**Kick-off: six-rotor rescue drone**

Mountain and flood rescue teams need to bring medicine and food to people whom no vehicle can reach. We will build an electric six-rotor drone that carries the goods in a closed box and releases them on command from a hover. Volume is 80 a year. This is a premium product: reliability comes before price, but we won't pay for mass or finish that the job doesn't need.

**Cargo**
- 30 kg payload, in cartons up to 400 x 300 x 200 mm, loaded while the drone stands on the ground with its release shut.
- The release holds a 90 kg proof load, and stays shut if power fails.

**Flight**
- 20 minutes of hover with full payload at 20 °C, with a fifth of the charge left.
- Total thrust at least 1.8 times take-off weight.
- Our chargers and test stand work at 51.8 V nominal (14 cells). The stand gives 14 kW, and loaded hover must stay within that.

**Handling**
- At most 80 kg ready to fly without cargo, so that four people can lift it.
- No battery over 15 kg; batteries change without tools.
- In transport it fits a van bay 1.5 x 1.5 m and 1.0 m high. Ready to fly, it turns its rotors inside a 3.6 m circle.
- Nothing that the crew closes by hand may work loose in flight.

**Landing and weather**
- Normal touchdown is at 0.5 m/s. A fully loaded landing at 2 m/s may call for an inspection, but must not bend or break the airframe.
- -20 to 50 °C, rain and dust.

Processes, materials and suppliers are open. Please report against each target, including those you miss.

---

**Lift and time aloft**

I start from a take-off mass of about 100 kg: 30 kg of cargo, roughly 45 kg of airframe and the rest batteries. The budget settles at 68.5 kg without cargo, so 98.5 kg takes off. That is 966 N, or 161 N per rotor in hover.

Hover power falls as the propeller grows. Two 14-cell packs of 66 Ah hold 2 x 66 x 51.8 = 6.8 kWh. With 1016 mm propellers a rotor needs 6.4 N m at 2700 rpm, which is 1.8 kW at the shaft. All six draw about 260 A, or 13.5 kW. Four fifths of the charge then last 24 minutes. A 762 mm propeller would shorten the arms, but its ideal power is a third higher: 18 kW and 18 minutes, which misses both the test stand and the flight time. So I take 1016 mm and put the rotors 1100 mm from the centre. Neighbouring discs clear by 84 mm, and the swept circle is 3.22 m.

At 3950 rpm a rotor lifts 324 N for 12.7 N m. Six give 1944 N, twice the weight, and still 1.8 times at the brief's limit of 110 kg. The motor is rated 8 N m with a 16 N m peak, so hover lies inside its continuous range. It drives the propeller directly, since a reducer would only add wear. Two 6003 bearings carry the shaft.

One 23.5 kg battery would break the 15 kg limit, so there are two of 11.75 kg. They slide in from the front on acetal runners and rails, meet shrouded sockets, and are held by spring plungers that drop in by themselves. Peak current is about 6 x 135 = 810 A, or 405 A per pack against its 450 A fuse.

Blades take 12 a machine, 960 a year. Hand-laid carbon would be stiffer and thinner, but every blade would need its own layup and balancing. I mould them in PA6-GF30 and pay with thickness: 5.4 mm at three quarters of the radius, set 3 degrees steeper than their nominal pitch, of which twist takes back 1.3 at top speed. The root is 14 mm thick and would sink if it were moulded solid, so a core is moulded first and the skin over it. Each blade pulls 7.1 kN at top speed. The eye has (42 - 19) x 14 = 322 mm² of nylon beside its aluminium bush, so it sees 22 MPa on average. The peak at the bush, fatigue and wet nylon at 50 °C aren't in that sum; they must be worked out, and the blades spin-tested, before release. The pivot is a 10 mm shoulder screw held at both ends, in the hub and in a top plate, so that its thread takes no shear.

**From 3.2 m to a van bay**

The arms must shrink. Plug-in arms would leave six loose pieces and six high-current connectors to be opened in the mud. I fold each arm sideways instead, 448 mm from the centre and through 117 degrees. With the blades folded back along the arms, the machine is about 1.33 m square and 885 mm high.

The joint sees 324 N x 652 mm = 211 N m. If a latch left the hinge pin to carry this, 0.1 mm of play over the pin's 28 mm would become 2.3 mm at the rotor. So the pin only guides. Two square faces meet, and a union nut on M50 x 1.5 draws them together. With 70 N m on a torque spanner it pulls about 14 kN, and the faces tip about their 24.1 mm rim only at 337 N m. At 50 N m they would tip at 241, a thin margin over 211 that friction can use up. The nut's 116 ribs form a ratchet: the crew draws it on to the next click, at most 3.1 degrees, and a leaf pawl stops it from turning back. Fittings and nut are 7075; they are turned and milled, and the ribs are hobbed.

The arm tubes are 6061 with 2 mm walls, 50 mm inside the fold and 40 mm outside it. At the root clamp's edge the moment is 324 x 0.944 = 306 N m, and 306 000 / 3480 mm³ = 88 MPa. Carbon tubes of the same section would save about 1.8 kg of the tubes' 4.1 kg. The mass limit doesn't ask for that, and aluminium takes the cross screws plainly.

The roots lie between two 3 mm laser-cut plates 62 mm apart, in milled clamps. A liner inside each tube lets the clamp be drawn tight without crushing it. Four posts between the plates bring the legs' moments into both.

Two 8 AWG leads and a signal cable run inside each arm. The two leads pass the fold 24 mm from its pin, so folding draws out about 24 x 2.04 = 49 mm, which lies as a twist in the inner tube. The leads end on two copper plates at the centre and in a keyed plug under each speed controller. The controller sits in the motor mount, under a finned lid. Its 45 W in hover cross the thermal pad with 0.0015 / (6 x 0.00168) x 45 = 7 K. The 12 V supply is separate, with a fuse for each branch, and a fault on it stops no rotor.

**Letting go of the cargo, and only then**

The box is 390 x 520 x 292 mm in bent 5052 sheet. The hold inside is 457 mm long. A 312 x 216 mm hatch in the rear wall takes the carton while the floor stays latched.

The floor is two doors that fall open. If the servos held them directly, each end would carry 2 x 74 N at a lever of perhaps 20 mm: 3 N m all the time from a servo rated 2 N m, and a lost load when power fails. Instead each door hangs on two hooks whose ledges are concentric with their axles, so the load doesn't turn them. A spring shuts the hooks, and a door latches when it is pushed up. To open, the servo only overcomes the spring and friction. Friction takes 0.2 x 74 N x 38 mm = 0.56 N m at a hook; with two pegs at 4.5 mm radius, all of it comes to less than 0.5 N m at the servo. The 90 kg proof load is 221 N per hook and less than 20 MPa in its neck. The tightest place is the corner of the door's flange, which I estimate at 173 MPa. 5052-H32 typically yields at 193 MPa, but only about 160 are guaranteed.

**Coming down**

Touchdown at 0.5 m/s is 12 J, which the foam on the skids and the legs take. At 2 m/s it is 197 J. Dampers would add mass and upkeep for a rare event, so the legs themselves are the spring: 30 x 3 mm tube, leaning 19 degrees. I estimate 440 MPa in them where the skids slide with some friction. 6061 would bend at that, so the legs and skids are 7075. Ties run through the box from leg to leg and keep them from spreading.

**Making and servicing 80 a year**

Flat and folded parts are laser-cut, fittings milled or turned, and the two covers vacuum-formed in ABS on simple moulds. Small insulating and odd-shaped parts are printed in PA12. Only the blades and lamp lenses justify injection tools.

Motors and arms are built on the bench. Each arm is then laid into its lower clamp and bolted shut by two screws that don't need the deck. The leads go onto the copper plates, the deck closes the frame, and then come the landing gear, battery tray, avionics, canopy, box and propellers. Four screws free the canopy and four more the bridge that carries the flight controller; the copper terminals are then reached through the deck's opening.

**Check against the brief**

- Payload and carton: met, but tight. The hatch leaves 12 mm in width. In height, the cable that crosses under the box's roof runs only about 201 mm above the hatch's sill, so a 200 mm carton goes in with its front end tipped down.
- Proof load: not met on guaranteed strength, 173 MPa against 160 in the door's corner. It needs a doubler or thicker sheet, which isn't in the model yet, and then the test. Shut without power: met. Both servos must work for a drop; if one fails, the cargo stays hanging at that end. So the crew's checklist has both open the empty doors before each flight, and after a failed drop the pilot flies the load home and lands away from the crew. The way back then takes as much charge as the way out, so each drop is planned within the first 12 of the 24 minutes. The two hooks left then carry 2 x 74 = 148 N each, less than the proof load's 221 N; whether the twisted doors keep the goods in is to be tested.
- Hover time: met by calculation, 24 minutes. Hover power: 13.5 kW by calculation, and 13.8 kW if the drone comes out at 70 kg; that is so close to 14 kW that it is to be tested. The crush elements for the legs and the doors' reinforcement come on top, and at 98.5 x (14 / 13.5)^(2/3) - 30 = 70.9 kg the 14 kW are used up, which leaves them 0.9 kg. Voltage: met.
- Thrust: met by calculation, 2.0 times.
- Mass: met at 68.5 kg; the aluminium parts may bring it to about 70 kg.
- Batteries: met as specified, 11.75 kg each and no tools. That is 3420 / 11.75 = 291 Wh/kg for a complete pack, which the supplier must confirm together with the 405 A peak; heavier packs would eat into the 0.9 kg above.
- Van bay and flying circle: met, 1.33 m square, 885 mm high, 3.22 m.
- Hand-closed joints: the nut can't turn back, but the click doesn't prove the preload. Only the torque spanner does, so it stands in the crew's checklist, set to 70 N m. The model's note on the nut still says 50 and must be corrected. Friction can cost a quarter of the pull, which still leaves 0.75 x 14 kN x 24.1 mm = 253 N m against 211; at 50 N m it would leave 181. The joint is to be load-tested. The hatch's knob has a detent, and the batteries' plungers and the doors' hooks are sprung; all are to be tested for vibration.
- Normal touchdown: to be tested. Landing at 2 m/s: missed. On ice the legs reach their yield of about 503 MPa; elsewhere I estimate a shock of 20 to 50 g, and the battery tray's hangers bend from about 23 g. Packs, box and latches are inspected after it. Each leg needs a replaceable crush element: 30 mm at an even force stop the fall at 2² / (2 x 9.81 x 0.03) = 7 g. Drop tests, on ice too, must set that force, and a touchdown at 0.5 m/s must leave the element whole; it costs some mass and height.
- Temperature, rain and dust: to be tested. The electronics are sealed or covered, but cooling air passes through the open motors. The packs' output at -20 °C and the heat in motors and controllers at 50 °C are still to be calculated.
- Cost: not costed; the blade tools weigh most at this volume.

One weakness lies outside the targets. With a rotor dead and its opposite idling, the other four can briefly lift the load at 242 N each, above their motors' continuous rating, but the machine can't hold its heading. The flight controller then gives up the heading, keeps the machine level and lands it at once. It can't see people, so the pilot keeps the route and the drop clear of them; the landing is to be proved on a tether, with the motors at 12.7 x 242 / 324 = 9.5 N m.

The model that follows doesn't have the crush elements or the doors' reinforcement yet; the elements' place in the leg, their force and their mass are still to be worked out. I won't release the drone before they are in and tested. The blades, the joint at 70 N m, the landing on four rotors, the check of both door servos, and the flight home and landing after a failed drop must be tested before that too.

design.py (build123d, millimetres) builds the pieces and their assembly, and ends with product, the parts list, where each made piece names the folder of its shop programs. Part 1 of 4:

FILE: design.py
"""Heavy rescue hexacopter with folding arms, two slide-in packs and a drop-door cargo box. The nose points to -y."""

import functools
import math

from build123d import *


# Layout
ROTOR_R = 1100
ARM_Z = 776
ARMS = (0, 60, 120, 180, 240, 300)
PROP_ANGLES = (94, 93, 90, 89, 89, 86)  # each propeller against its arm
HANDS = (-1, 1, -1, 1, -1, 1)  # 1 turns anticlockwise from above; neighbours turn opposite ways, so that their torques cancel
TOP_RPM = 3950  # with its blades twisted by the air, a rotor lifts 161 N at 2700 rpm and 6.4 N m, and 324 N at top speed and 12.7 N m
PITCH = {3: 0.5, 4: 0.7, 5: 0.8, 6: 1, 8: 1.25}
CLEAR = {3: 3.4, 4: 4.5, 5: 5.5, 6: 6.6}
GLUE_GAP, PIN_PLAY, PIN_GRIP = 0.2, 0.05, 0.03
LEAD_IN = 0.5

# Body shell and canopy
BODY_X = 193
NOSE_Y, NOSE_CORNER_Y = -172, -108
TAIL_Y, TAIL_CORNER_Y = 192, 108
CORNER_R = 30
SHELL_T, CANOPY_T = 2.3, 2.65  # both from 3 mm sheet
FLOOR_Z, SEAM_Z = 742, 816
SHELL_DRAFT, SHELL_FILLET = 3, 5
FLOOR_OPENING_R, LEG_OPENING_R = 158, 23.5
SHELL_SCREWS = [(x, y) for x in (112, -112) for y in (-126, 126)]
NOTCH_W, SEAL_T, SEAL_BACK, SEAL_SQUEEZE, SEAL_BORE = 60, 10, 10.5, 1, 44
WINDOW_W, WINDOW_Z0, WINDOW_Z1 = 106, 760, 809
GASKET_T, GASKET_W, SEAM_GAP = 3, 7, 2
CANOPY_Z = SEAM_Z + SEAM_GAP
CANOPY_DRAFT = 4
CROWN_H, CROWN_Y, DOME_FILLET = 33, 10, 13
ROOF_ALONG, ROOF_ACROSS = 800, 1700  # radii
# The raised panels; the shield rises in two steps. Rows of y, half width and height at the foot of the crease
SHOULDER = ((-182, 58, 9), (-140, 104, 16), (-95, 142, 20), (-40, 174, 22), (40, 208, 20), (120, 238, 9), (205, 266, 2))
SHIELD_STEP = ((-182, 36, 13), (-122, 79, 25), (-50, 105, 32), (45, 118, 33), (130, 112, 25), (205, 82, 13))
SHIELD = ((-182, 20, 17), (-122, 61, 29), (-50, 87, 37), (45, 101, 38), (130, 96, 30), (205, 66, 17))
PANELS = ((SHOULDER, 2, 5), (SHIELD_STEP, 3, 8.5), (SHIELD, 4, 12))  # rows, inset from the rim, lift
CREASE_RUN = 1.4  # across for each millimetre up
CANOPY_SCREW_H, CANOPY_PLAY = 6.5, 0.25
SEAL_WASHER_T, SEAL_WASHER_SET = 1, 0.8  # free and squeezed
GROMMET_X, GROMMET_D, BUTTON_D, BUTTON_Z = 22, 14, 12.5, 778  # in the tail
DATA_GROMMET_D, DATA_Z = 8, 797
ANTENNAS, ANTENNA_D = [(x, 34) for x in (170, -170)], 6.4  # under the floor, where they see the ground

# Nose
NOSE_BACK_Y, NOSE_RECESS_Y, NOSE_POD_Y = -154, -157, -144
CAMERA_Z, CAMERA_D = 783, 14
LAMP_X, LAMP_Z, LAMP_D = 35, 772, 12
BROW_W, BROW_Z0, BROW_Z1, BROW_T = 56, 786, 799, 3
NOSE_SCREWS = [(x, -149) for x in (22, -22)]
NOSE_RIM, NOSE_GAP, NOSE_TAPE_T = 3.5, 2, 3

# Centre frame
PLATE_T = 3
LOWER_INSET, DECK_INSET, DECK_OPENING_R = 12, 19, 56
CLAMP_R0, CLAMP_L, CLAMP_W, CLAMP_H, CLAMP_GAP = 88, 68, 74, 31, 1
SADDLE_L, SPINE_W, CLAMP_BOLT_Y, HOLD_X = 16, 30, 31, -14
CLAMP_MID = CLAMP_R0 + CLAMP_L / 2
CLAMP_BOLTS = [(x * (CLAMP_L - SADDLE_L) / 2, y * CLAMP_BOLT_Y) for x in (1, -1) for y in (1, -1)]
HOLD_BOLTS, HEAD_HOLE_D = [(HOLD_X, y) for y in (CLAMP_BOLT_Y, -CLAMP_BOLT_Y)], 10  # they hold an arm without the deck, which clears their heads
LOWER_TOP, DECK_Z = ARM_Z - CLAMP_H, ARM_Z + CLAMP_H
DECK_TOP = DECK_Z + PLATE_T
LINER_D, LINER_BORE, LINER_L = 45.7, 39, 76
LEG_POST_D, LEG_POST_BORE, POST_PIN_D, POST_PIN_L, POST_PIN_DEPTH = 36, 14, 3, 8, 5.5
SPACER_D, SPACER_THREAD, SPACER_X, SPACER_Y = 10, 13, 166, 50
SIDE_SPACERS = [(x, y) for x in (SPACER_X, -SPACER_X) for y in (-SPACER_Y, SPACER_Y)]
END_SPACERS = [(0, -108), (0, 148)]
LUG_PEG, LUG_FOOT_T = (-9, 0), 4
SIDE_LUG_T, SIDE_LUG_SCREW, BUSH_D, BUSH_H = 4, (171, -30), 10, 3
SIGNAL_HOLE_R, SIGNAL_SIDE, LEAD_GROMMET_D = 66, 10, 12
FEED_ANGLES, FEED_HOLE_R = (210, 150), 76  # to the converter and to the power module
BOX_LEAD, NOSE_LEAD, BUTTON_LEAD = (130, 72), (0, -123), (0, 162)

# Bus plates and avionics
BUS_T, TERMINAL_T, TERMINAL_WASHER_T = 6, 1.5, 1.2
# Minus, then plus. The plus plate is the smaller, and an arm's two terminals lie to either side, so that a straight driver reaches them all.
BUS_RS, BUS_ZS, TERMINAL_RS, FEED_TURNS = (54, 37.5), (755, 778), (45, 30), (-3, 10)
TERMINAL_SIDE, PACK_TERMINAL_YS = 6.5, (47.5, 14)
MINUS_SIDES = (1, 1, -1, -1, -1, 1)
BUS_POSTS = ([(20, -26), (-20, -26), (0, 30)], [(15, 1), (-15, 1), (0, -15)])
POST_D, CARRIER_R, CARRIER_T = 9, 40, 3
CARRIER_SCREWS = [(x, -15) for x in (31, -31)]
FC_SIZE, PAD_T = (44, 64, 16), 4
BRIDGE_SCREWS = [(x, y) for x in (7, -7) for y in (64, -64)]
BRIDGE_TOP = DECK_TOP + PLATE_T
HUB_Y, HUB_SIZE, BOARD_T, STANDOFF_H = 122, (116, 66), 1.6, 9
HUB_HOLES = [(x, y) for x in (53, -53) for y in (-28, 9)] + [(0, -7)]
HUB_TOP = DECK_TOP + STANDOFF_H + BOARD_T
HUB_PLUGS = {"arm 1": (38, -27), "arm 2": (8, -27), "arm 3": (-8, -27), "arm 4": (-38, -27), "arm 5": (-23, -27), "arm 6": (23, -27),
             "controller": (0, -17), "supply": (-47, -10), "radio": (47, -16), "box": (38, 22), "nose": (30, -17), "button": (20, 27), "packs": (-20, 27)}
RADIO_X, RADIO_SIZE = 122, (72, 48, 18)
CONVERTER_X, CONVERTER_SIZE = -122, (70, 48, 20)
MODULE_AT, MODULE_SIZE = (-112, 60), (40, 26, 10)
GNSS_AT, GNSS_D, GNSS_H = [(x, -68) for x in (118, -118)], 54, 14

# Arms and folds; x of the fold's pieces counts from the pin
INNER_D, OUTER_D, TUBE_WALL = 50, 40, 2
FOLD_R, PIN_Y, PIN_D, PIN_L, FOLD_ANGLE = 448, 14.5, 6, 28, 117
KNUCKLE_R, EAR_R, TONGUE_H, SLOT_H, EAR_POCKET_R, SLOT_X = 24.1, 6, 14, 14.1, 9.6, -9.5
PIN_SLIP, KNOCK_OUT_D = 0.02, 4  # the pin is f7 in H7 and strains no ear; it is set with retaining compound, on a step in the lower one
EYE_D = 6.2  # loose on the pin, so that the locked faces carry the flight loads
SLEEVE_R, SLEEVE_X0, SLEEVE_X1 = 28, -25, 33
COLLAR_X, SLEEVE_BORE, SLEEVE_LIP_D = 26, 48.44, 44.55
THREAD_D, THREAD_PITCH, ROOT_THREAD_X, SLEEVE_THREAD_X = 50, 1.5, -9, -6  # M50 x 1.5
SPANNER_X, SPANNER_D, SPANNER_DEPTH = 12, 6, 2.8  # two holes for a pin spanner DIN 1810 B
RING_X, RING_W, RING_R = 29.5, 2.6, 20.6  # groove for an O-ring 41 x 2
# The sleeve's fine ribs are the teeth of its ratchet; they stand proud, so that the hob runs out
RIB_MODULE, RIBS, RIB_FLANK, RIB_X1, RIB_LEAD = 0.5, 116, 20, 6, 1.5
RIB_PITCH_R = RIB_MODULE * RIBS / 2
RIB_R, RIB_ROOT_R = RIB_PITCH_R + RIB_MODULE, RIB_PITCH_R - 1.25 * RIB_MODULE
PAWL_T, PAWL_W, PAWL_SCREW_X, PAWL_ROOT_X, PAWL_LIFT = 0.5, 11, -42.5, -38.5, 5  # a leaf under the collar
PAWL_NOSE, PAWL_TAB, PAWL_TAB_W = (-21, 11.15), (-14, 19.5), 5.5  # their outer corners
ROOT_R, ROOT_X0, ROOT_SHOULDER, ROOT_SCREW_X, ROOT_FLAT = 27, -62, -27, -52, 26.5
ROOT_SPIGOT_X, HOLLOW_R, HOLLOW_X = -97, 18.2, -20
TIP_R, TIP_X1, TIP_FLOOR, TIP_SCREW_X, TIP_FLAT = 22.2, 100, 42, 82.5, 21.6
TIP_LINER_D, TIP_LINER_BORE, TIP_LINER_L = 35.7, 26, 28
SPOT_D, FOLD_BUSH_D, FOLD_BUSH_H = 10, 9.5, 8
SLEEVE_TRAVEL = TIP_SCREW_X - FOLD_BUSH_D / 2 - SLEEVE_X1
# The leads pass the fold far from its pin, in plastic guides; the 50 mm that folding draws out lie as a twist in the inner tube
WAY_Y, WAY_D, WAY_SEAT_D, WAY_SEAT_DEPTH = -7.5, 21, 23, 2.5
GUIDE_BORE, GUIDE_L, GUIDE_BACK = 17, 40, 0.3
LEAD_D, LAY_R, LAY_R0, LAY_STEP = 7, 15, 140, 28
INNER_R0 = 84

# Pod; its origin is where the rotor's axis meets the arm's
BLOCK_L, BLOCK_W, BLOCK_TOP, POD_GAP = 60, 62, 26, 2
POD_SCREWS = [(x, y) for x in (22, -22) for y in (25.5, -25.5)]
WAIST_R, WAIST_DEPTH = 14, 6  # between the screws' bosses
CAP_EAR, CAP_BELLY, CAP_BELLY_W, LOCK_SCREW_X = 17, 24, 34, 22
TUB_X0, TUB_X1, TUB_W, TUB_Z0, TUB_FLOOR, TUB_TOP, TUB_WALL = -162, -58, 48, 12, 23, 44, 2.5
LID_T, LID_THREAD, FIN_X, FIN_GAP, FIN_PITCH, FIN_DEPTH = 6, 8, -120, 3, 5, 3.5
LID_PANEL_X, LID_PANEL, LID_PANEL_H, LID_END_BEVEL = -138, (28, 36), 1, 1.4
LID_FOOT_D, LID_FOOT_H, LID_GASKET_T = 5.5, 1, 1.5  # the lid stands on four feet, which set the squeeze of its gasket and of the thermal pad
LID_Z = TUB_TOP + LID_FOOT_H
THERMAL_PAD_T, THERMAL_GAP, GLUE_LINE = 2, 1.5, 0.1  # the pad takes up 0.3 either way in the controller's height
LID_SCREWS = [(x, y) for x in (-157, -66) for y in (19.5, -19.5)]
STRAP_X, STRAP_W, STRAP_T, STRAP_GAP, STRAP_SCREW_Y, STRAP_EAR_Y = -150, 12, 1.5, 0.5, 28, 33
LEAD_HOLE_X, LEAD_HOLE_D = -137, 22
PLUG_D, PLUG_TOP, PLUG_FLANGE, PLUG_KEY_W, PLUG_POLE_Y = 20, 35, (25, 1.5), 4, 5.5  # minus lies at +y in every pod
PHASE_YS, PHASE_Z, PHASE_X, PHASE_D = (-10, 0, 10), 30, -46, 6.3
PHASE_TERMINAL_X, PHASE_PITCH, BARRIER_T, BARRIER_TOP = -101, 12, 2, 42
PHASE_NOTCH_W, PHASE_SEAL_T, PHASE_SEAL_SET, PHASE_SLOT_W = 29, 10, 2.4, 4.5
LENS_SPIGOT, LENS_L, LENS_R, LENS_FLANGE_R, LENS_NOSE_R, LENS_WALL, LENS_RIBS = 14, 35, 16.5, 20, 10, 2, 8
LAMP_BOARD_D = 31

# Motor: inside
BELL_R, BELL_Z0, BELL_TOP, BELL_WALL, BELL_ROOF = 56.5, 41, 72, 1.5, 3
BELL_GROOVE_Z, BELL_GROOVE = 66, (2, 1.2)  # width, depth
VENT_R, VENT_D, VENTS = 29, 8, 8  # the cooling air leaves by these
BASE_R0, BASE_R1, BASE_RIM_Z, BASE_TOP = 39, 54, 37, 39.5
BASE_WINDOW_R, BASE_WINDOW_W, BASE_WINDOW_ARC = 45, 11, 30
TOWER_R, TOWER_TOP, STATOR_PIN_R, STATOR_PIN_DEPTH, STATOR_PIN_SEAT = 21, 63, 29, 3, 2.98
STATOR_R, STATOR_Z, STATOR_H, SLOTS, POLES = 50, 44, 20, 36, 42
BEARING_BORE, BEARING_D, BEARING_W, BEARING_ZS = 17, 35, 10, (30, 50)  # 6003-2RS with clearance C3, as both rings are pressed
SEAT_R = BEARING_D / 2 - 0.005  # M7
LIP_R = 15  # of the shoulders that the outer rings stand against
PRELOAD_GAP, RETAINER_NIP = 1.5, 0.6  # a wave spring takes up the outer rings' play; the shaft ends short, so that the retainer clamps the inner rings
FLANGE_R, FLANGE_T, PILOT_D, PILOT_TOP, HUB_PCD = 17, 5, 14, 77, 25
RETAINER_D, RETAINER_T, SHAFT_THREAD = 22, 3, 15

# Propeller
PIVOT_R, PIVOT_D, SHANK_R, BLADE_SWING = 37, 10, 58, 93
EYE_R, ROOT_T = 21, 14  # the eye is solid and a little wide, so that the pull of 7.1 kN at top speed is 22 MPa in the nylon beside the bush
EYE_BUSH_D, EYE_BUSH_GROOVE = 19, (3, 0.8)  # width and depth
# Radius, leading edge, trailing edge, thickness, angle,
# set 3 degrees steeper than its pitch of 178; it twists back 1.3 degrees at top speed
BLADE = (
    (PIVOT_R, 20.5, 20.5, 13.4, 0), (SHANK_R, 20.5, 20.5, 13, 0), (70, 21, 23, 12, 4), (84, 22, 30, 10.8, 10), (101, 25, 43, 9.6, 15), (122, 29, 52, 9, 16),
    (145, 32, 57, 8.6, 16), (168, 34, 57, 8.4, 15.5), (195, 35, 50, 8.2, 14), (230, 33, 43, 7.8, 12), (280, 29, 36, 7.2, 9.8), (330, 26, 31, 6.4, 8.4),
    (381, 23, 26, 5.4, 7.3), (431, 21, 23, 4.3, 6.6), (472, 18, 19, 3.3, 6.1), (496, 14.5, 15, 2.5, 5.9), (508, 12, 12, 2, 5.8),
)
BLADE_STATIONS = (PIVOT_R, 48, *range(SHANK_R, 470, 14), 478, 493, 508)
BLADE_EDGE, CAMBER = 1, 0.05
CORE_SHARE, CORE_RIM, CORE_R, CORE_CHORD = 0.3, 3, 380, 0.65  # of the thickness; behind the leading edge; its end; its trailing edge as a part of the chord
CORE_GATE_X, GATE_SCAR = -17.5, (0.2, 3.2, 2.6)  # a flat where its gate is trimmed off, and room for what is left
PIP_D, PIP_RS, PIP_CHORDS = 3, (142, 240, 338), (0.2, 0.5)  # flush pips hold the core in the middle of the second mould
HUB_ARM_Z, HUB_FACE_Z, HUB_ARM_W, HUB_PLATE_T, HUB_FOOT_R = 77, 84, 38, 4, 24
PIVOT_SHOULDER_L, PIVOT_THREAD_L, PIVOT_HOLE_D, PIVOT_LEAD_IN = 25, 6.5, 8.2, 0.3  # the blade screw's shoulder sits 5 deep in the hub, so its thread takes no shear
WASHER_T, SPRING_GAP = 0.5, 1  # a disc spring in the gap sets the blade's friction
DISC_D, DISC_BORE, DISC_T = 22.5, 11.2, 0.6  # DIN 2093 C 22.5
BLADE_Z = HUB_FACE_Z + SPRING_GAP + WASHER_T + ROOT_T / 2
PILLAR_TOP = BLADE_Z + ROOT_T / 2 + WASHER_T
PILLAR_L, PILLAR_W = 31.4, 32
PIVOT_SEAT_Z = PILLAR_TOP + HUB_PLATE_T - PIVOT_SHOULDER_L

# Landing gear; lengths along a leg count from the skid's axis
SKID_X, SKID_Z, SKID_D, SKID_L = 403, 22, 25, 836
SKID_WALL, LEG_WALL = 3, 3
FOAM_D, FOAM_Y, FOAM_L = 44, 190, 215
LEG_Y, LEG_D, LEG_LEAN, LEG_Z0, LEG_Z1 = 90, 30, 19, 48, 735
TEE_D, TEE_Z0, TEE_Z1, TEE_BOLT_Z = 36, -18, 108, 85
TEE_SOLE = 16  # a level flat under the skid's axis, so that the foam gives 6 mm before metal meets the ground
SOCKET_D, SOCKET_DEPTH, SOCKET_BOLT_Z, SOCKET_PCD, SOCKET_THREAD, FLAT_DEPTH = 40, 55, 702, 24, 11, 1.2
LEAN = math.radians(LEG_LEAN)
LEG_REACH = (FLOOR_Z - SKID_Z) / math.cos(LEAN)
LEG_TOPS = [(s * (SKID_X - LEG_REACH * math.sin(LEAN)), s * y) for s in (1, -1) for y in (LEG_Y, -LEG_Y)]
BRACKET_Z, BRACKET_H, BRACKET_W, BRACKET_SCREW_Y, BRACKET_THREAD = 539, 26, 38, 11, 12
COMPASS_Z, COMPASS_L, COMPASS_WAY_D = 330, 20, 7  # in the front legs, away from the motors' currents

# Packs and their tray
PACK_X, PACK_W, PACK_L, PACK_Z0, PACK_Z1 = 59, 114, 430, 563, 727
RAIL_Z, RAIL_T, RAIL_H, RAIL_L, RAIL_HOLES = 638, 7, 10, 300, (-130, -15, 100)
RAMP, GROOVE_PLAY = 30, 1  # the angle of the rails' and runners' noses, and the room over and under a rail
RUNNER_XS, RUNNER_W, RUNNER_Y1, RUNNER_HOLES = (27, 103, -27, -103), 8, 200, (-170, 0, 170)
TRAY_T, TRAY_X, TRAY_Z, TRAY_Y0, TRAY_Y1, HANGER_Y = 2, 117, 557, -218, 245, 62
TRAY_SCREWS = [(x, y) for x in (130, 13, -130) for y in (48, -48)]
DIVIDER_Y, DIVIDER_RIVETS = 150, [(-12, y) for y in (-120, 0, 120)]
SOCKET_Z, SOCKET_FLANGE_T, SOCKET_SCREW_X, SOCKET_SIZE, POLE_X, POLE_Y = 675, 6, 26, (40, 22), 10, 23
BLADE_REACH, SHROUD_L = 16, 20
BACK_Y = PACK_L / 2 + SOCKET_FLANGE_T
BACK_RIVETS = [(236, SOCKET_Z + z) for z in (-22, 22)]
PLUNGER_AT, PLUNGER_D, PLUNGER_HOLES, PLUNGER_FLANGE_T, PLUNGER_TRAVEL = (-60, 690), 10, 30, 4, 7
PACK_RAMP_DEPTH, PACK_RAMP_L, PACK_RAMP_H = 8, 30, 14  # in each rear corner; it pushes the plunger's 6 mm aside

# Cargo box
BOX_X, BOX_Z0, BOX_Z1, BOX_T, BOX_FLANGE = 195, 246, 538, 1.5, 20
BOX_Y, BULKHEAD_Y, WALL_Z0 = 260, -200, 253  # the hold lies between the bulkhead and the rear wall, and the latches outside it
HOLD_Y, HOLD_HALF = (BOX_Y + BULKHEAD_Y) / 2, (BOX_Y - BULKHEAD_Y) / 2
TIE_T, TIE_W, TIE_HEAD_L, TIE_FILLET = 10, 10, 10, 1.5
BOX_SOCKET = (130, 40)
BOX_LEAD_X, BOX_LEAD_Z = 177, 514
HATCH_Z, HATCH_OPENING, HATCH_LAP, HATCH_SWING = 416, (312, 216), 8, 169.5  # in the rear wall; it passes a carton 300 wide and 200 high
HATCH_HINGE_X, HATCH_HINGE_L, HATCH_RIVET_ZS, HATCH_SEAL_T = 165, 200, (-80, 0, 80), 2
HATCH_LOCK_X, HATCH_LOCK_HOLES, CAM_L, CAM_W, CAM_T, CAM_SQUARE = -140, 30, 17, 18, 3, 8
CAM_RAMP_H, CAM_RAMP_ANGLE = 1, 15
RANGER_X, RANGER_Y = 115, 30  # on the rear latch base
RANGER_SCREWS = [(x, -12) for x in (15, -15)]
BOX_SLOT_X, BOX_SLOT_Z, BOX_SLOT = 103, 325, (41, 6)
END_RIVET_Y, END_RIVET_ZS = 249, (270, 390, 510)
HINGE_R, HINGE_L, LEAF_W, HINGE_RIVET_AT, HINGE_RIVET_YS = 3, 400, 25, 18.5, (-180, -60, 60, 180)
HINGE_X, HINGE_Z = BOX_X - BOX_T - HINGE_R, 260
DOOR_X0, DOOR_X1, DOOR_Y, DOOR_FLANGE = 2, 186, HOLD_HALF - 2 * BOX_T, 22
DOOR_TAB_L, DOOR_TAB_GAP = 24, 0.2  # a tab closes each free corner, inside the end flange
CATCH_X, CATCH_Z, CATCH_D, CATCH_PLAY = 16, 246, 6, 1
LATCH_Z, LATCH_TURN, PEG_R, PEG_D = 263, 90, 4.5, 3
HOOK_Y, HOOK_T, HOOK_PLAY, HOOK_SWING, AXLE_D, AXLE_LEAD_IN = 18, 10, 0.4, 17, 10, 0.3
TAIL_X, SPRING_Y, SPRING_SEAT_D, SPRING_SEAT_DEPTH = -8, 11, 7.5, 3  # from a hook's axle
HOOK_SPRING = {"wire": 0.8, "outer": 7, "active_coils": 9, "free_length": 27}
LATCH_W, LATCH_TOP, LATCH_BACK_T, LATCH_DEPTH, SERVO_PLATE_T = 350, 33, 4, 23, 3
STUDS = [(x, HOOK_Y) for x in (CATCH_X, -CATCH_X)]
BASE_STUDS = [(s * x, y) for s in (1, -1) for x, y in ((60, 10), (165, 10))]
SERVO_SCREWS = [(10 + x, y) for x in (24, -24) for y in (5, -5)]  # standard servo: case 40 x 20, holes 48 x 10

UP = (Align.CENTER, Align.CENTER, Align.MIN)
DOWN = (Align.CENTER, Align.CENTER, Align.MAX)
CUT = Mode.SUBTRACT
X, Y, Z = Vector(1, 0, 0), Vector(0, 1, 0), Vector(0, 0, 1)


# Helpers

def facing(spot, way):
    """A place whose z points that way."""
    return Location(Plane(spot, z_dir=way))


def polar(radius, angle):
    return radius * math.cos(math.radians(angle)), radius * math.sin(math.radians(angle))


def bore(d, depth):
    Cylinder(d / 2, depth, align=DOWN, mode=CUT)


def tapped(d, depth):
    """A blind thread, with its core hole three pitches deeper."""
    bore(d, depth)
    bore(d - PITCH[d], depth + 3 * PITCH[d])


def countersunk(d, depth):
    bore(CLEAR[d], depth)
    Cone(0, 1.12 * d, 1.12 * d, align=DOWN, mode=CUT)


def outline(points, radii=()):
    """A polygon; radii lists (radius, corner numbers)."""
    with BuildSketch() as shape:
        Polygon(*points, align=None)
        for radius, corners in radii:
            fillet([v for v in shape.vertices() if any(math.dist((v.X, v.Y), points[k]) < 1e-6 for k in corners)], radius)
    return shape.sketch if shape.face().normal_at().Z > 0 else Sketch([-shape.face()])


def half_section(points, axis="Z", radii=()):
    """The section of a turned piece from points (radius, length)."""
    return Plane.XZ * outline(points, radii) if axis == "Z" else outline([(x, r) for r, x in points], radii)


def both_sides(points):
    """Completes an outline that is symmetric about x."""
    return [*points, *((x, -y) for x, y in reversed(points))]


def flange(start, end, out, up, t, height):
    """A bend of inner radius t and its leg, from the line start to end on the inner face of a sheet."""
    with BuildSketch() as leg:
        with Locations((0, t)):
            Circle(2 * t)
            Circle(t, mode=CUT)
        with Locations((t, 0)):
            Rectangle(2 * t, 2 * t, mode=Mode.INTERSECT)
        with Locations((t, t)):
            Rectangle(t, height - t, align=Align.MIN)
    return Solid.extrude(Plane(start, x_dir=out, z_dir=out.cross(up)) * leg.face(), Vector(end) - Vector(start))


def between(table, x):
    """A smooth curve through the rows (x, value) of a table."""
    k = max(0, min(len(table) - 2, sum(x > row[0] for row in table) - 1))
    (x0, a), (x1, b) = table[k], table[k + 1]
    before, after = table[max(k - 1, 0)], table[min(k + 2, len(table) - 1)]
    p, q, h = (b - before[1]) / (x1 - before[0]), (after[1] - a) / (after[0] - x0), x1 - x0
    t = max(0, min(1, (x - x0) / h))
    return (1 + 2 * t) * (1 - t) ** 2 * a + t * (1 - t) ** 2 * h * p + t * t * (3 - 2 * t) * b + t * t * (t - 1) * h * q


def ease(t):
    t = max(0, min(1, t))
    return t * t * (3 - 2 * t)


def on_arms(spots):
    """Points of the first arm's plan, repeated for all six."""
    return [tuple(Vector(spot).rotate(Axis.Z, angle))[:2] for angle in ARMS for spot in spots]


def on_legs(spots):
    """Points round the top of the first leg, repeated for all four."""
    return [(x + math.copysign(1, x) * u, y + v) for x, y in LEG_TOPS for u, v in spots]


def terminals(pole):
    """The lugs on the minus (0) or the plus plate (1): the arms', the packs' and the feeds'. A lead leaves along x."""
    r, side = TERMINAL_RS[pole], TERMINAL_SIDE * (1 - 2 * pole)
    return ([Rot(0, 0, a) * Pos(r, s * side, 0) for a, s in zip(ARMS, MINUS_SIDES)] + [Location((x, PACK_TERMINAL_YS[pole], 0), (0, 0, 90)) for x in (TERMINAL_SIDE, -TERMINAL_SIDE)]
            + [Rot(0, 0, a + FEED_TURNS[pole]) * Pos(r, 0, 0) for a in FEED_ANGLES])


ROOT_BOLTS, ROOT_HOLD_BOLTS, CLAMP_SCREWS = (on_arms([(CLAMP_MID + x, y) for x, y in spots]) for spots in (CLAMP_BOLTS, HOLD_BOLTS, [(HOLD_X, 0)]))
SOCKET_HOLES, POST_PINS = ([polar(SOCKET_PCD / 2, a) for a in angles] for angles in ((0, 120, 240), (60, 300)))
SOCKET_SCREWS = on_legs(SOCKET_HOLES)
COMPASS_LEGS = (1, 2)
COMPASS_LEADS = [LEG_TOPS[k] for k in COMPASS_LEGS]
LEAD_HOLES = [*(on_arms([(SIGNAL_HOLE_R, s * SIGNAL_SIDE)])[k] for k, s in enumerate(MINUS_SIDES)), BOX_LEAD, NOSE_LEAD, BUTTON_LEAD, *(polar(FEED_HOLE_R, a) for a in FEED_ANGLES), *COMPASS_LEADS]
SIDE_LUG_SCREWS = [(s * SIDE_LUG_SCREW[0], SIDE_LUG_SCREW[1]) for s in (1, -1)]
LUG_BUSHES, REAR_SPACERS = SIDE_SPACERS[0::2] + SIDE_LUG_SCREWS, SIDE_SPACERS[1::2]
HUB_SCREWS = [polar(HUB_PCD / 2, a) for a in (45, 135, 225, 315)]


# Body

@functools.cache
def plan(inset=0):
    """The body seen from above: straight flanks between a nose arc and a tail arc."""
    with BuildSketch() as shape:
        with BuildLine():
            ThreePointArc((-BODY_X, NOSE_CORNER_Y), (0, NOSE_Y), (BODY_X, NOSE_CORNER_Y))
            Line((BODY_X, NOSE_CORNER_Y), (BODY_X, TAIL_CORNER_Y))
            ThreePointArc((BODY_X, TAIL_CORNER_Y), (0, TAIL_Y), (-BODY_X, TAIL_CORNER_Y))
            Line((-BODY_X, TAIL_CORNER_Y), (-BODY_X, NOSE_CORNER_Y))
        make_face()
        fillet(shape.vertices(), CORNER_R)
    rim = shape.face().outer_wire()
    return Face(rim.offset_2d(-inset) if inset else rim)


def end_arc(side):
    """Centre and radius of the tail (1) or the nose (-1)."""
    end, corner = (TAIL_Y, TAIL_CORNER_Y) if side > 0 else (NOSE_Y, NOSE_CORNER_Y)
    radius = (BODY_X**2 + (end - corner) ** 2) / (2 * abs(end - corner))
    return Vector(0, end - side * radius), radius


def wall_at(angle):
    """Where the arm at that angle leaves the shell: x points out of the wall, the origin lies on the arm's axis."""
    way = X.rotate(Axis.Z, angle)
    if angle % 180 == 0:
        return Location(way * BODY_X + Z * ARM_Z, (0, 0, angle))
    centre, radius = end_arc(math.copysign(1, way.Y))
    spot = way * (way.dot(centre) + math.sqrt(way.dot(centre) ** 2 - centre.Y**2 + radius**2))
    return Location(spot + Z * ARM_Z, (0, 0, math.degrees(math.atan2(spot.Y - centre.Y, spot.X))))


def tail_at(x, z):
    """A place on the outside of the tail wall, square to it."""
    centre, radius = end_arc(1)
    slope = math.tan(math.radians(SHELL_DRAFT))
    radius -= (SEAM_Z - z) * slope
    out = Vector(x, math.sqrt(radius**2 - x**2)) / radius
    return facing(centre + out * radius + Z * z, out - Z * slope)


GROMMETS = [tail_at(x, z + BUS_T + 6) for z in BUS_ZS for x in (GROMMET_X, -GROMMET_X)]
CANOPY_SCREW = facing((BODY_X - SPACER_X - CANOPY_SCREW_H * math.tan(math.radians(CANOPY_DRAFT)), 0, CANOPY_Z + CANOPY_SCREW_H - DECK_TOP), X.rotate(Axis.Y, -CANOPY_DRAFT))
CANOPY_LUGS = [Location((x, y, DECK_TOP), (0, 0, 0 if x > 0 else 180)) for x, y in SIDE_SPACERS]


def tub(wall, top=SEAM_Z):
    """The shell's outside, or with wall its inside."""
    bottom, slope = FLOOR_Z - SHELL_T + wall, math.tan(math.radians(SHELL_DRAFT))
    with BuildPart() as body:
        extrude(Pos(0, 0, top) * plan(wall + (SEAM_Z - top) * slope), top - bottom, dir=-Z, taper=SHELL_DRAFT)
        fillet(body.faces().sort_by(Axis.Z)[0].edges(), SHELL_FILLET + SHELL_T - wall)
    return body.part


def notch(top, width=NOTCH_W):
    """The U that an arm lies in, round about the origin."""
    with BuildSketch() as u:
        Circle(width / 2)
        Rectangle(width, top, align=(Align.CENTER, Align.MIN))
    return u.sketch


def window(grow=0):
    """The arched opening in the nose, in x and z."""
    half, low, high = WINDOW_W / 2 + grow, WINDOW_Z0 - grow, WINDOW_Z1 + grow
    return outline([(-half, low), (half, low), (half, high - 24), (half - 22, high), (22 - half, high), (-half, high - 24)], [(10, (0, 1)), (24, (2, 3, 4, 5))])


def make_body_shell():
    outside, inside = tub(0), tub(SHELL_T, SEAM_Z + 2)
    with BuildPart() as shell:
        add(outside)
        add(inside, mode=CUT)
        for angle in ARMS:
            extrude(wall_at(angle) * (Plane.YZ * notch(50)), 15, both=True, mode=CUT)
        extrude(Plane.XZ.offset(-NOSE_Y) * window(), 15, both=True, mode=CUT)
        with BuildSketch(Plane.XY.offset(FLOOR_Z)):
            Circle(FLOOR_OPENING_R)
            with Locations(*LEG_TOPS):
                Circle(LEG_OPENING_R)
            with Locations(*LUG_BUSHES):
                Circle(BUSH_D / 2 + 0.5)
            with Locations(*REAR_SPACERS):
                Circle(CLEAR[5] / 2)
            with Locations(*SHELL_SCREWS):
                Circle(CLEAR[3] / 2)
            with Locations(*ANTENNAS):
                Circle(ANTENNA_D / 2)
        extrude(amount=4, both=True, mode=CUT)
        with Locations(*GROMMETS):
            Hole(GROMMET_D / 2, 6)
        with Locations(tail_at(0, BUTTON_Z)):
            Hole(BUTTON_D / 2, 6)
        with Locations(tail_at(0, DATA_Z)):
            Hole(DATA_GROMMET_D / 2, 6)
    return shell.part


def dome(wall, inset=0, lift=0):
    """A drafted skirt under a roof that curves both ways."""
    below, axis_z = 12 + wall, CROWN_H + lift - ROOF_ACROSS
    with BuildPart() as body:
        extrude(Pos(0, 0, -below) * plan(inset + wall - below * math.tan(math.radians(CANOPY_DRAFT))), 90, dir=Z, taper=CANOPY_DRAFT)
        with BuildSketch(Plane.YZ):
            with Locations((CROWN_Y, axis_z - ROOF_ACROSS + ROOF_ALONG)):
                Circle(ROOF_ALONG - wall)
        revolve(axis=Axis((0, 0, axis_z), Y), mode=Mode.INTERSECT)
        fillet(body.faces().sort_by(Axis.Z)[-1].edges(), DOME_FILLET - wall)
    return body.part


def ridge(rows, wall):
    """A bar along y whose sloping flanks are a panel's creases."""
    foot = lambda y: between([(row[0], row[1] + CREASE_RUN * row[2]) for row in rows], y)
    sections = []
    for y, half, height in rows:
        half -= wall * math.hypot(1, CREASE_RUN, foot(y + 0.5) - foot(y - 0.5))
        side = [(half + 12 * CREASE_RUN, height - 12), (half - 12 * CREASE_RUN, height + 12), (half - 12 * CREASE_RUN, CROWN_H + 25)]
        sections.append(Wire.make_polygon([(x, y, z) for x, z in side] + [(-x, y, z) for x, z in reversed(side)]))
    return Solid.make_loft(sections)


@functools.cache
def hood(wall):
    """The canopy's outside, or with wall its inside: a dome with raised panels. It runs on below the rim."""
    body = dome(wall)
    for rows, inset, lift in PANELS:
        body += dome(wall, inset, lift) & ridge(rows, wall)
    return body


def make_canopy():
    outside, inside = hood(0), hood(CANOPY_T)
    with BuildPart() as canopy:
        add(outside)
        add(inside, mode=CUT)
        split(bisect_by=Plane.XY)
        with Locations(*(Pos(0, 0, -CANOPY_Z) * lug * CANOPY_SCREW for lug in CANOPY_LUGS)):
            Hole(CLEAR[4] / 2, 6)
    return canopy.part


def make_canopy_gasket():
    outer, inner = plan(), plan(GASKET_W)
    with BuildPart() as gasket:
        extrude(outer, GASKET_T, dir=Z)
        extrude(inner, GASKET_T, dir=Z, mode=CUT)
    return gasket.part


def make_arm_seal():
    with BuildPart() as seal:
        extrude(notch(SEAM_Z - ARM_Z, NOTCH_W + 2 * SEAL_SQUEEZE), SEAL_T)
        Hole(SEAL_BORE / 2)
    return seal.part


def make_canopy_lug():
    """Stands on the deck over a spacer, clocked by a peg, and takes one screw of the canopy."""
    seat = CANOPY_SCREW * Pos(0, 0, -CANOPY_T - CANOPY_PLAY)
    with BuildPart() as lug:
        extrude(Plane.XZ * outline([(-13, 0), (12, 0), (18, 9), (30, 9), (30, 19), (8, 19), (6, LUG_FOOT_T), (-13, LUG_FOOT_T)]), 7, both=True)
        with Locations(seat):
            Box(40, 40, 20, align=UP, mode=CUT)
            bore(5, 7.5)
            bore(4.2, 11)
        with Locations(LUG_PEG):
            Cylinder(1.9, 2.5, align=DOWN)
        with Locations((0, 0, LUG_FOOT_T)):
            bore(CLEAR[5], LUG_FOOT_T)
    return lug.part


def make_nose_housing():
    """Backs the window, and holds the camera under a brow between its two lamps."""
    inside = tub(SHELL_T + NOSE_GAP)
    with BuildPart() as brow:
        with BuildSketch(Plane.XZ.offset(-NOSE_RECESS_Y)):
            with Locations((0, BROW_Z0)):
                SlotOverall(BROW_W, 2 * (BROW_Z1 - BROW_Z0))
                SlotOverall(BROW_W - 2 * BROW_T, 2 * (BROW_Z1 - BROW_Z0 - BROW_T), mode=CUT)
                Rectangle(BROW_W, BROW_W, align=(Align.CENTER, Align.MAX), mode=CUT)
        extrude(amount=8)
    with BuildPart() as nose:
        extrude(Plane.XZ.offset(-NOSE_BACK_Y) * window(NOSE_RIM), 20)
        add(inside, mode=Mode.INTERSECT)
        with BuildSketch(Plane.XZ.offset(-NOSE_POD_Y)):
            with Locations((0, CAMERA_Z)):
                Circle(CAMERA_D / 2 + 4)
            with Locations(*((x, LOWER_TOP) for x, _ in NOSE_SCREWS)):
                Rectangle(10, LAMP_Z - LOWER_TOP, align=(Align.CENTER, Align.MIN))
        extrude(amount=NOSE_POD_Y - NOSE_BACK_Y + 1)
        with Locations(*(facing((x, NOSE_BACK_Y, LAMP_Z), Y) for x in (LAMP_X, -LAMP_X))):
            Cylinder(LAMP_D / 2 + 2, 4, align=UP)
        extrude(Plane.XZ.offset(-NOSE_RECESS_Y) * window(-1), 20, mode=CUT)
        add(brow.part)
        with Locations(facing((0, NOSE_RECESS_Y, CAMERA_Z), -Y)):
            bore(CAMERA_D + 0.2, 20)
        with Locations(*(facing((x, NOSE_RECESS_Y, LAMP_Z), -Y) for x in (LAMP_X, -LAMP_X))):
            bore(LAMP_D + 0.2, 20)
        with Locations(*(facing((x, y, LOWER_TOP), -Z) for x, y in NOSE_SCREWS)):
            bore(2.7, 12)
    return nose.part


def make_side_lug():
    """An accessory lug on each flank."""
    with BuildPart() as lug:
        extrude(outline([(157, -61), (179, -61), (186, -86), (244, -57), (244, -29), (186, -20), (157, -20)], [(4, (0, 1, 2, 6)), (9, (3, 4))]), SIDE_LUG_T)
        with Locations((SPACER_X, -SPACER_Y), SIDE_LUG_SCREW):
            Hole(CLEAR[5] / 2)
        with Locations((207, -51)):
            Hole(5)
        with Locations((226, -36)):
            Hole(3.5)
    return lug.part


# Centre frame

def make_lower_plate():
    shape = plan(LOWER_INSET)
    with BuildPart() as plate:
        extrude(shape, PLATE_T, dir=Z)
        holes = ((CLEAR[5], ROOT_BOLTS + ROOT_HOLD_BOLTS + CLAMP_SCREWS + SOCKET_SCREWS + SIDE_SPACERS + END_SPACERS + SIDE_LUG_SCREWS), (6.4, TRAY_SCREWS), (ANTENNA_D, ANTENNAS),
                 (3, SHELL_SCREWS + CARRIER_SCREWS), (3.9, NOSE_SCREWS), (LEAD_GROMMET_D, [BOX_LEAD, *COMPASS_LEADS]), (POST_PIN_D + 0.3, on_legs(POST_PINS)))
        for d, spots in holes:
            with Locations(*spots):
                Hole(d / 2)
    return plate.part


def make_deck():
    shape = plan(DECK_INSET)
    with BuildPart() as deck:
        extrude(shape, PLATE_T, dir=Z)
        holes = ((CLEAR[5], ROOT_BOLTS + SOCKET_SCREWS + SIDE_SPACERS + END_SPACERS), (4, [tuple((lug * Pos(LUG_PEG)).position)[:2] for lug in CANOPY_LUGS]),
                 (4.2, [(x, HUB_Y + y) for x, y in HUB_HOLES]), (LEAD_GROMMET_D, LEAD_HOLES), (3, BRIDGE_SCREWS), (2 * DECK_OPENING_R, [(0, 0)]), (HEAD_HOLE_D, ROOT_HOLD_BOLTS))
        for d, spots in holes:
            with Locations(*spots):
                Hole(d / 2)
    return deck.part


def make_bridge():
    """Carries the flight controller over the deck's opening, through which the bus plates are reached."""
    with BuildPart() as bridge:
        extrude(outline(both_sides([(-25, 38), (-13, 52), (-13, 70), (13, 70), (13, 52), (25, 38)]), [(4, range(12))]), PLATE_T)
        with Locations(*BRIDGE_SCREWS):
            Hole(CLEAR[3] / 2)
    return bridge.part


def make_leg_post():
    """Stands between the plates over a leg, so that both share its moment."""
    with BuildPart() as post:
        Cylinder(LEG_POST_D / 2, DECK_Z - LOWER_TOP, align=UP)
        chamfer(post.edges().filter_by(GeomType.CIRCLE), LEAD_IN)
        Hole(LEG_POST_BORE / 2)
        with Locations(*SOCKET_HOLES):
            Hole(CLEAR[5] / 2)
        with Locations(*(facing((x, y, 0), -Z) for x, y in POST_PINS)):
            bore(POST_PIN_D - PIN_GRIP, POST_PIN_DEPTH + 0.7)
    return post.part


def make_root_clamp():
    """Half a clamp: two saddles on a spine. Its origin lies on the tube's axis. A screw from below holds the lower half and clocks the tube."""
    end, inner, outer = CLAMP_L / 2, HOLD_X + SADDLE_L / 2, CLAMP_L / 2 - SADDLE_L
    half = [(-end, CLAMP_W / 2), (inner, CLAMP_W / 2), (inner, SPINE_W / 2), (outer, SPINE_W / 2), (outer, CLAMP_W / 2), (end, CLAMP_W / 2)]
    with BuildPart() as clamp:
        extrude(Pos(0, 0, -CLAMP_H) * outline(both_sides(half), [(5, (0, 1, 4, 5, 6, 7, 10, 11)), (7, (2, 3, 8, 9))]), CLAMP_H - CLAMP_GAP / 2)
        Cylinder(INNER_D / 2, CLAMP_L, rotation=(0, 90, 0), mode=CUT)
        with Locations(*CLAMP_BOLTS, *HOLD_BOLTS):
            Hole(CLEAR[5] / 2)
        with Locations((HOLD_X, 0)):
            Hole(2.5)
    return clamp.part


def make_spacer():
    length = DECK_Z - LOWER_TOP
    with BuildPart() as spacer:
        Cylinder(SPACER_D / 2, length, align=UP)
        chamfer(spacer.edges().filter_by(GeomType.CIRCLE), LEAD_IN)
        with Locations((0, 0, length), facing((0, 0, 0), -Z)):
            tapped(5, SPACER_THREAD)
    return spacer.part


def bus_plate(pole):
    with BuildPart() as plate:
        Cylinder(BUS_RS[pole], BUS_T, align=UP)
        for d, spots in ((5, terminals(pole)), (4, BUS_POSTS[pole])):
            with Locations(*spots):
                Hole(d / 2)
        if pole == 0:
            with Locations(*BUS_POSTS[1]):
                Hole(POST_D / 2 + 1)
    return plate.part


def make_bus_plate():
    """The minus plate; it lets the posts of the plus plate pass."""
    return bus_plate(0)


def make_plus_plate():
    return bus_plate(1)


def make_bus_carrier():
    with BuildPart() as carrier:
        Cylinder(CARRIER_R, CARRIER_T, align=UP)
        for posts, z in zip(BUS_POSTS, BUS_ZS):
            with Locations(*((x, y, z - LOWER_TOP) for x, y in posts)):
                Cylinder(POST_D / 2, z - LOWER_TOP, align=DOWN)
                bore(2.7, 8.5)
        with Locations(*CARRIER_SCREWS):
            Hole(CLEAR[3] / 2)
        Hole(10)
    return carrier.part


def make_damping_pad():
    with BuildPart() as pad:
        with BuildSketch():
            RectangleRounded(*FC_SIZE[:2], 4)
        extrude(amount=PAD_T)
    return pad.part


def make_hub_board():
    with BuildPart() as board:
        with BuildSketch():
            RectangleRounded(*HUB_SIZE, 4)
        extrude(amount=BOARD_T)
        with Locations(*HUB_HOLES):
            Hole(1.6)
    return board.part


# Arms

def tube(d, wall, length):
    with BuildPart() as piece:
        Cylinder(d / 2, length, align=UP, rotation=(0, 90, 0))
        Cylinder(d / 2 - wall, length, align=UP, rotation=(0, 90, 0), mode=CUT)
    return piece.part


INNER_L = FOLD_R + ROOT_SHOULDER - INNER_R0
OUTER_R0 = FOLD_R + TIP_FLOOR
OUTER_L = ROTOR_R + BLOCK_L / 2 - OUTER_R0
# Holes in tubes: distance from the first end, the side that they are drilled from, diameter, through both walls
CLAMP_SCREW_AT, ROOT_SCREWS = CLAMP_MID + HOLD_X - INNER_R0, ((ROOT_SCREW_X, 5), (PAWL_SCREW_X, 4))
INNER_HOLES = [(CLAMP_SCREW_AT, -Z, 5.2, False), *((FOLD_R + x - INNER_R0, -Z, CLEAR[d], False) for x, d in ROOT_SCREWS)]
OUTER_HOLES = [(TIP_SCREW_X - TIP_FLOOR, -Z, CLEAR[5], False), (ROTOR_R + LEAD_HOLE_X - OUTER_R0, Z, LEAD_HOLE_D, False), (ROTOR_R + LOCK_SCREW_X - OUTER_R0, -Z, 4.2, False)]
LEG_HOLES = [(z - LEG_Z0, Y, CLEAR[5], True) for z in (TEE_BOLT_Z, BRACKET_Z, SOCKET_BOLT_Z)] + [(COMPASS_Z - LEG_Z0, Y, CLEAR[3], False)]
SKID_HOLES = [(SKID_L / 2 + y, Z, CLEAR[5], True) for y in (LEG_Y, -LEG_Y)]


def drilled_tube(d, length, holes, wall=TUBE_WALL):
    stock = tube(d, wall, length)
    with BuildPart() as piece:
        add(stock)
        for x, side, size, through in holes:
            with Locations(facing(X * x + side * d / 2, side)):
                bore(size, d if through else d / 2)
    return piece.part


def make_inner_tube():
    return drilled_tube(INNER_D, INNER_L, INNER_HOLES)


def make_outer_tube():
    return drilled_tube(OUTER_D, OUTER_L, OUTER_HOLES)


def make_root_liner():
    """Bonded into the inner tube, so that the clamp can be drawn tight without crushing it."""
    blank = ring(LINER_D, LINER_BORE, LINER_L, LEAD_IN)
    with BuildPart() as liner:
        add(blank)
        with Locations(facing((LINER_D / 2, 0, CLAMP_SCREW_AT), X)):
            bore(CLEAR[5], LINER_D / 2)
    return liner.part


ROOT_BORE, TIP_BORE, ROOT_SPIGOT_R = (INNER_D + GLUE_GAP) / 2, (OUTER_D + GLUE_GAP) / 2, LINER_D / 2
ROOT_OUTSIDE = [(KNUCKLE_R, EAR_R + 1), (KNUCKLE_R, ROOT_THREAD_X), (THREAD_D / 2, ROOT_THREAD_X - 0.9), (THREAD_D / 2, ROOT_SHOULDER),
                (ROOT_SPIGOT_R, ROOT_SHOULDER), (ROOT_SPIGOT_R, ROOT_SPIGOT_X + LEAD_IN), (ROOT_SPIGOT_R - LEAD_IN, ROOT_SPIGOT_X)]

ROOT_INSIDE = [(ROOT_SPIGOT_R - 1.5, ROOT_SPIGOT_X), (HOLLOW_R, ROOT_X0), (HOLLOW_R, HOLLOW_X)]
TIP_OUTSIDE = [(KNUCKLE_R, -EAR_R - 1), (KNUCKLE_R, COLLAR_X + TIP_R - KNUCKLE_R), (TIP_R, COLLAR_X), (TIP_R, TIP_X1 - LEAD_IN), (TIP_R - LEAD_IN, TIP_X1)]
TIP_INSIDE = [(TIP_BORE + LEAD_IN, TIP_X1), (TIP_BORE, TIP_X1 - LEAD_IN), (TIP_BORE, TIP_FLOOR)]
SLEEVE_OUTSIDE = [(SLEEVE_R, SLEEVE_X0), (RIB_R, SLEEVE_X0 + RIB_LEAD), (RIB_R, RIB_X1 - RIB_LEAD), (SLEEVE_R, RIB_X1), (SLEEVE_R, SLEEVE_X1 - 1.5), (SLEEVE_R - 1.5, SLEEVE_X1)]
SLEEVE_INSIDE = [(SLEEVE_LIP_D / 2, SLEEVE_X1), *((d / 2, COLLAR_X + TIP_R - d / 2) for d in (SLEEVE_LIP_D, SLEEVE_BORE)), (SLEEVE_BORE / 2, SLEEVE_THREAD_X),
                 (THREAD_D / 2, SLEEVE_THREAD_X), (THREAD_D / 2, SLEEVE_X0 + 1), (THREAD_D / 2 + LEAD_IN, SLEEVE_X0)]
TIP_LINER_MOUTH = [(TIP_LINER_BORE / 2 + 3, 0), (TIP_LINER_BORE / 2, 6)]
SPANNER_WAYS = (Y, -Y)


def knuckle(side):
    """Plan of the root (-1) or the tip (1): a square face that stops it straight, an eye, and a bevel that stops it folded."""
    reach = 30
    bevel = side * (reach - PIN_Y) * math.tan(math.radians(FOLD_ANGLE / 2))
    with BuildSketch() as shape:
        add(outline([(0, -reach), (0, PIN_Y), (bevel, reach), (side * 120, reach), (side * 120, -reach)]))
        with Locations((0, PIN_Y)):
            Circle(EAR_R)
        fillet([v for v in shape.vertices() if abs(math.dist((v.X, v.Y), (0, PIN_Y)) - EAR_R) < 1e-4 and (abs(v.X) < 1e-4 or abs(v.Y - PIN_Y) > 1)], 4.2)
    return shape.sketch


def cable_way(side, length):
    """The bore and seat of a lead guide, from the hinge's face into the root (-1) or the tip (1)."""
    with Locations(facing((0, WAY_Y, 0), -X * side)):
        bore(WAY_D, length)
        bore(WAY_SEAT_D, WAY_SEAT_DEPTH)


def make_fold_root():
    """Its spigot is bonded 70 mm deep in the inner tube, and thins toward its end, which spares the glue."""
    with BuildPart() as root:
        revolve(half_section([(0, ROOT_OUTSIDE[0][1]), *ROOT_OUTSIDE, *ROOT_INSIDE, (0, HOLLOW_X)], "X", [(0.4, [5])]), Axis.X)
        extrude(knuckle(-1), 30, both=True, mode=Mode.INTERSECT)
        cable_way(-1, 1 - HOLLOW_X)
        with BuildSketch(Plane.YZ.offset(SLOT_X)):
            with Locations((WAY_Y, 0)):
                Rectangle(40, SLOT_H, align=(Align.MIN, Align.CENTER))
        extrude(amount=30, mode=CUT)
        with Locations((0, PIN_Y, KNUCKLE_R)):
            bore(PIN_D, KNUCKLE_R + PIN_L / 2)
            bore(KNOCK_OUT_D, 2 * KNUCKLE_R)
        for x, d in ROOT_SCREWS:
            with Locations(facing((x, 0, -ROOT_SPIGOT_R), -Z)):
                bore(d, ROOT_SPIGOT_R)
    return root.part


def make_root_collar():
    """Bonded round the end of the inner tube, so that the spigot can't split it. The pawl lies on its flat."""
    with BuildPart() as collar:
        with Locations((ROOT_X0, 0, 0)):
            Cylinder(ROOT_R, ROOT_SHOULDER - ROOT_X0, align=UP, rotation=(0, 90, 0))
        chamfer(collar.edges().filter_by(GeomType.CIRCLE), LEAD_IN)
        Cylinder(ROOT_BORE, 200, rotation=(0, 90, 0), mode=CUT)
        split(bisect_by=Plane.XY.offset(-ROOT_FLAT))
        for x, d in ROOT_SCREWS:
            with Locations(facing((x, 0, -ROOT_FLAT), -Z)):
                bore(CLEAR[d], ROOT_FLAT)
    return collar.part


def make_fold_tip():
    with BuildPart() as tip:
        revolve(half_section([(0, TIP_OUTSIDE[0][1]), *TIP_OUTSIDE, *TIP_INSIDE, (0, TIP_FLOOR)], "X"), Axis.X)
        revolve(half_section([(RING_R, RING_X - RING_W / 2), (KNUCKLE_R, RING_X - RING_W / 2), (KNUCKLE_R, RING_X + RING_W / 2), (RING_R, RING_X + RING_W / 2)], "X"), Axis.X, mode=CUT)
        extrude(knuckle(1), 30, both=True, mode=Mode.INTERSECT)
        cable_way(1, TIP_FLOOR + 1)
        with Locations(*(facing((0, PIN_Y, s * TONGUE_H / 2), Z * s) for s in (1, -1))):
            Cylinder(EAR_POCKET_R, 20, align=UP, mode=CUT)
        with Locations((0, PIN_Y)):
            Hole(EYE_D / 2)
        with Locations(facing((TIP_SCREW_X, 0, -TIP_FLAT), -Z)):
            Cylinder(SPOT_D / 2, 3, align=UP, mode=CUT)
            bore(CLEAR[5], TIP_FLAT)
    return tip.part


def make_tip_liner():
    """Bonded into the outer tube; it takes the screw, so that no thread lies in the leads' way."""
    blank = ring(TIP_LINER_D, TIP_LINER_BORE, TIP_LINER_L, LEAD_IN)
    with BuildPart() as liner:
        add(blank)
        for mouth in (TIP_LINER_MOUTH, [(r, TIP_LINER_L - z) for r, z in TIP_LINER_MOUTH]):
            revolve(half_section([(0, mouth[0][1]), *mouth, (0, mouth[1][1])]), Axis.Z, mode=CUT)
        with Locations(facing((TIP_LINER_D / 2, 0, TIP_LINER_L / 2), X)):
            bore(5, TIP_LINER_D / 2)
    return liner.part


def make_lead_guide():
    """Lines the cable way in each half of a fold, with both mouths rounded; z = 0 is the mouth at the hinge."""
    seat, body, flange_t = (WAY_SEAT_D - 0.4) / 2, (WAY_D - 0.4) / 2, WAY_SEAT_DEPTH - GUIDE_BACK
    section = [(seat, 0), (seat, flange_t), (body, flange_t), (body, GUIDE_L), (GUIDE_BORE / 2, GUIDE_L), (GUIDE_BORE / 2, 0)]
    with BuildPart() as guide:
        revolve(half_section(section, radii=[(1.2, [4]), (2, [5])]), Axis.Z)
    return guide.part


def make_lock_sleeve():
    """A union nut: it screws onto the root, and its coned lip draws the tip's collar in until the two square faces are tight. Hard anodised, with MoS2 paste;
    50 N m on a torque spanner give 10 kN, which keep the faces shut under peak thrust. It is then drawn on to the pawl's next click, 3.1 degrees at most,
    and can't turn back from there."""
    half_gap = lambda r: math.pi * RIB_MODULE / 4 + (r - RIB_PITCH_R) * math.tan(math.radians(RIB_FLANK))
    gap = outline(both_sides([(r, half_gap(r)) for r in (RIB_ROOT_R, RIB_R + RIB_MODULE)]))
    with BuildPart() as sleeve:
        revolve(half_section(SLEEVE_OUTSIDE + SLEEVE_INSIDE, "X"), Axis.X)
        with BuildSketch(Plane.YZ.offset(SLEEVE_X0)):
            with PolarLocations(0, RIBS, 180 / RIBS):
                add(gap)
        extrude(amount=RIB_X1 - SLEEVE_X0, mode=CUT)
        with Locations(*(facing(X * SPANNER_X + side * SLEEVE_R, side) for side in SPANNER_WAYS)):
            bore(SPANNER_D, SPANNER_DEPTH)
    return sleeve.part


def make_pawl():
    """A flat spring. The sleeve's ribs lift it as they are tightened, and meet its nose end on when they would turn back; it is drawn 0.35 into the rib that it rests on.
    A finger holds its tab down for the first three turns of unlocking."""
    (nose_x, nose_y), (tab_x, tab_y), side, tail = PAWL_NOSE, PAWL_TAB, PAWL_W / 2, ROOT_SCREW_X - PAWL_W / 2
    corners = [(tail, -side), (PAWL_ROOT_X, -side), (ROOT_SHOULDER, nose_y), PAWL_NOSE, (nose_x, tab_y - PAWL_TAB_W), (tab_x, tab_y - PAWL_TAB_W), PAWL_TAB,
               (ROOT_SHOULDER - 2, tab_y), (PAWL_SCREW_X - 2, side), (tail, side)]
    with BuildPart() as pawl:
        extrude(outline(corners, [(4, (0, 1, 7, 8, 9)), (2.5, (5, 6)), (1, (2, 4))]), PAWL_T)
        for x, d in ROOT_SCREWS:
            with Locations((x, 0)):
                Hole(d / 2 + 0.1)
    return pawl.part


# Pod

def controller_room():
    """The pocket in the mount, with a post for a lid screw in each corner."""
    x0, x1, y = TUB_X0 + TUB_WALL, TUB_X1 - TUB_WALL, TUB_W / 2 - TUB_WALL
    post0, post1, post_y = LID_SCREWS[0][0] + 5, LID_SCREWS[-1][0] - 5, LID_SCREWS[0][1] - 5
    return outline(both_sides([(x0, post_y), (post0, post_y), (post0, y), (post1, y), (post1, post_y), (x1, post_y)]), [(4.2, (0, 2, 3, 5, 6, 8, 9, 11)), (2.5, (1, 4, 7, 10))])


def tub_outline():
    return outline(both_sides([(TUB_X0, TUB_W / 2), (TUB_X1, TUB_W / 2)]), [(4, range(4))])


STRAP_SCREWS = [(STRAP_X, y) for y in (STRAP_SCREW_Y, -STRAP_SCREW_Y)]
SPIGOT_TOP = BEARING_ZS[0] - PRELOAD_GAP


def waist():
    with Locations(*((0, s * (BLOCK_W / 2 - WAIST_DEPTH + WAIST_R)) for s in (1, -1))):
        Hole(WAIST_R)
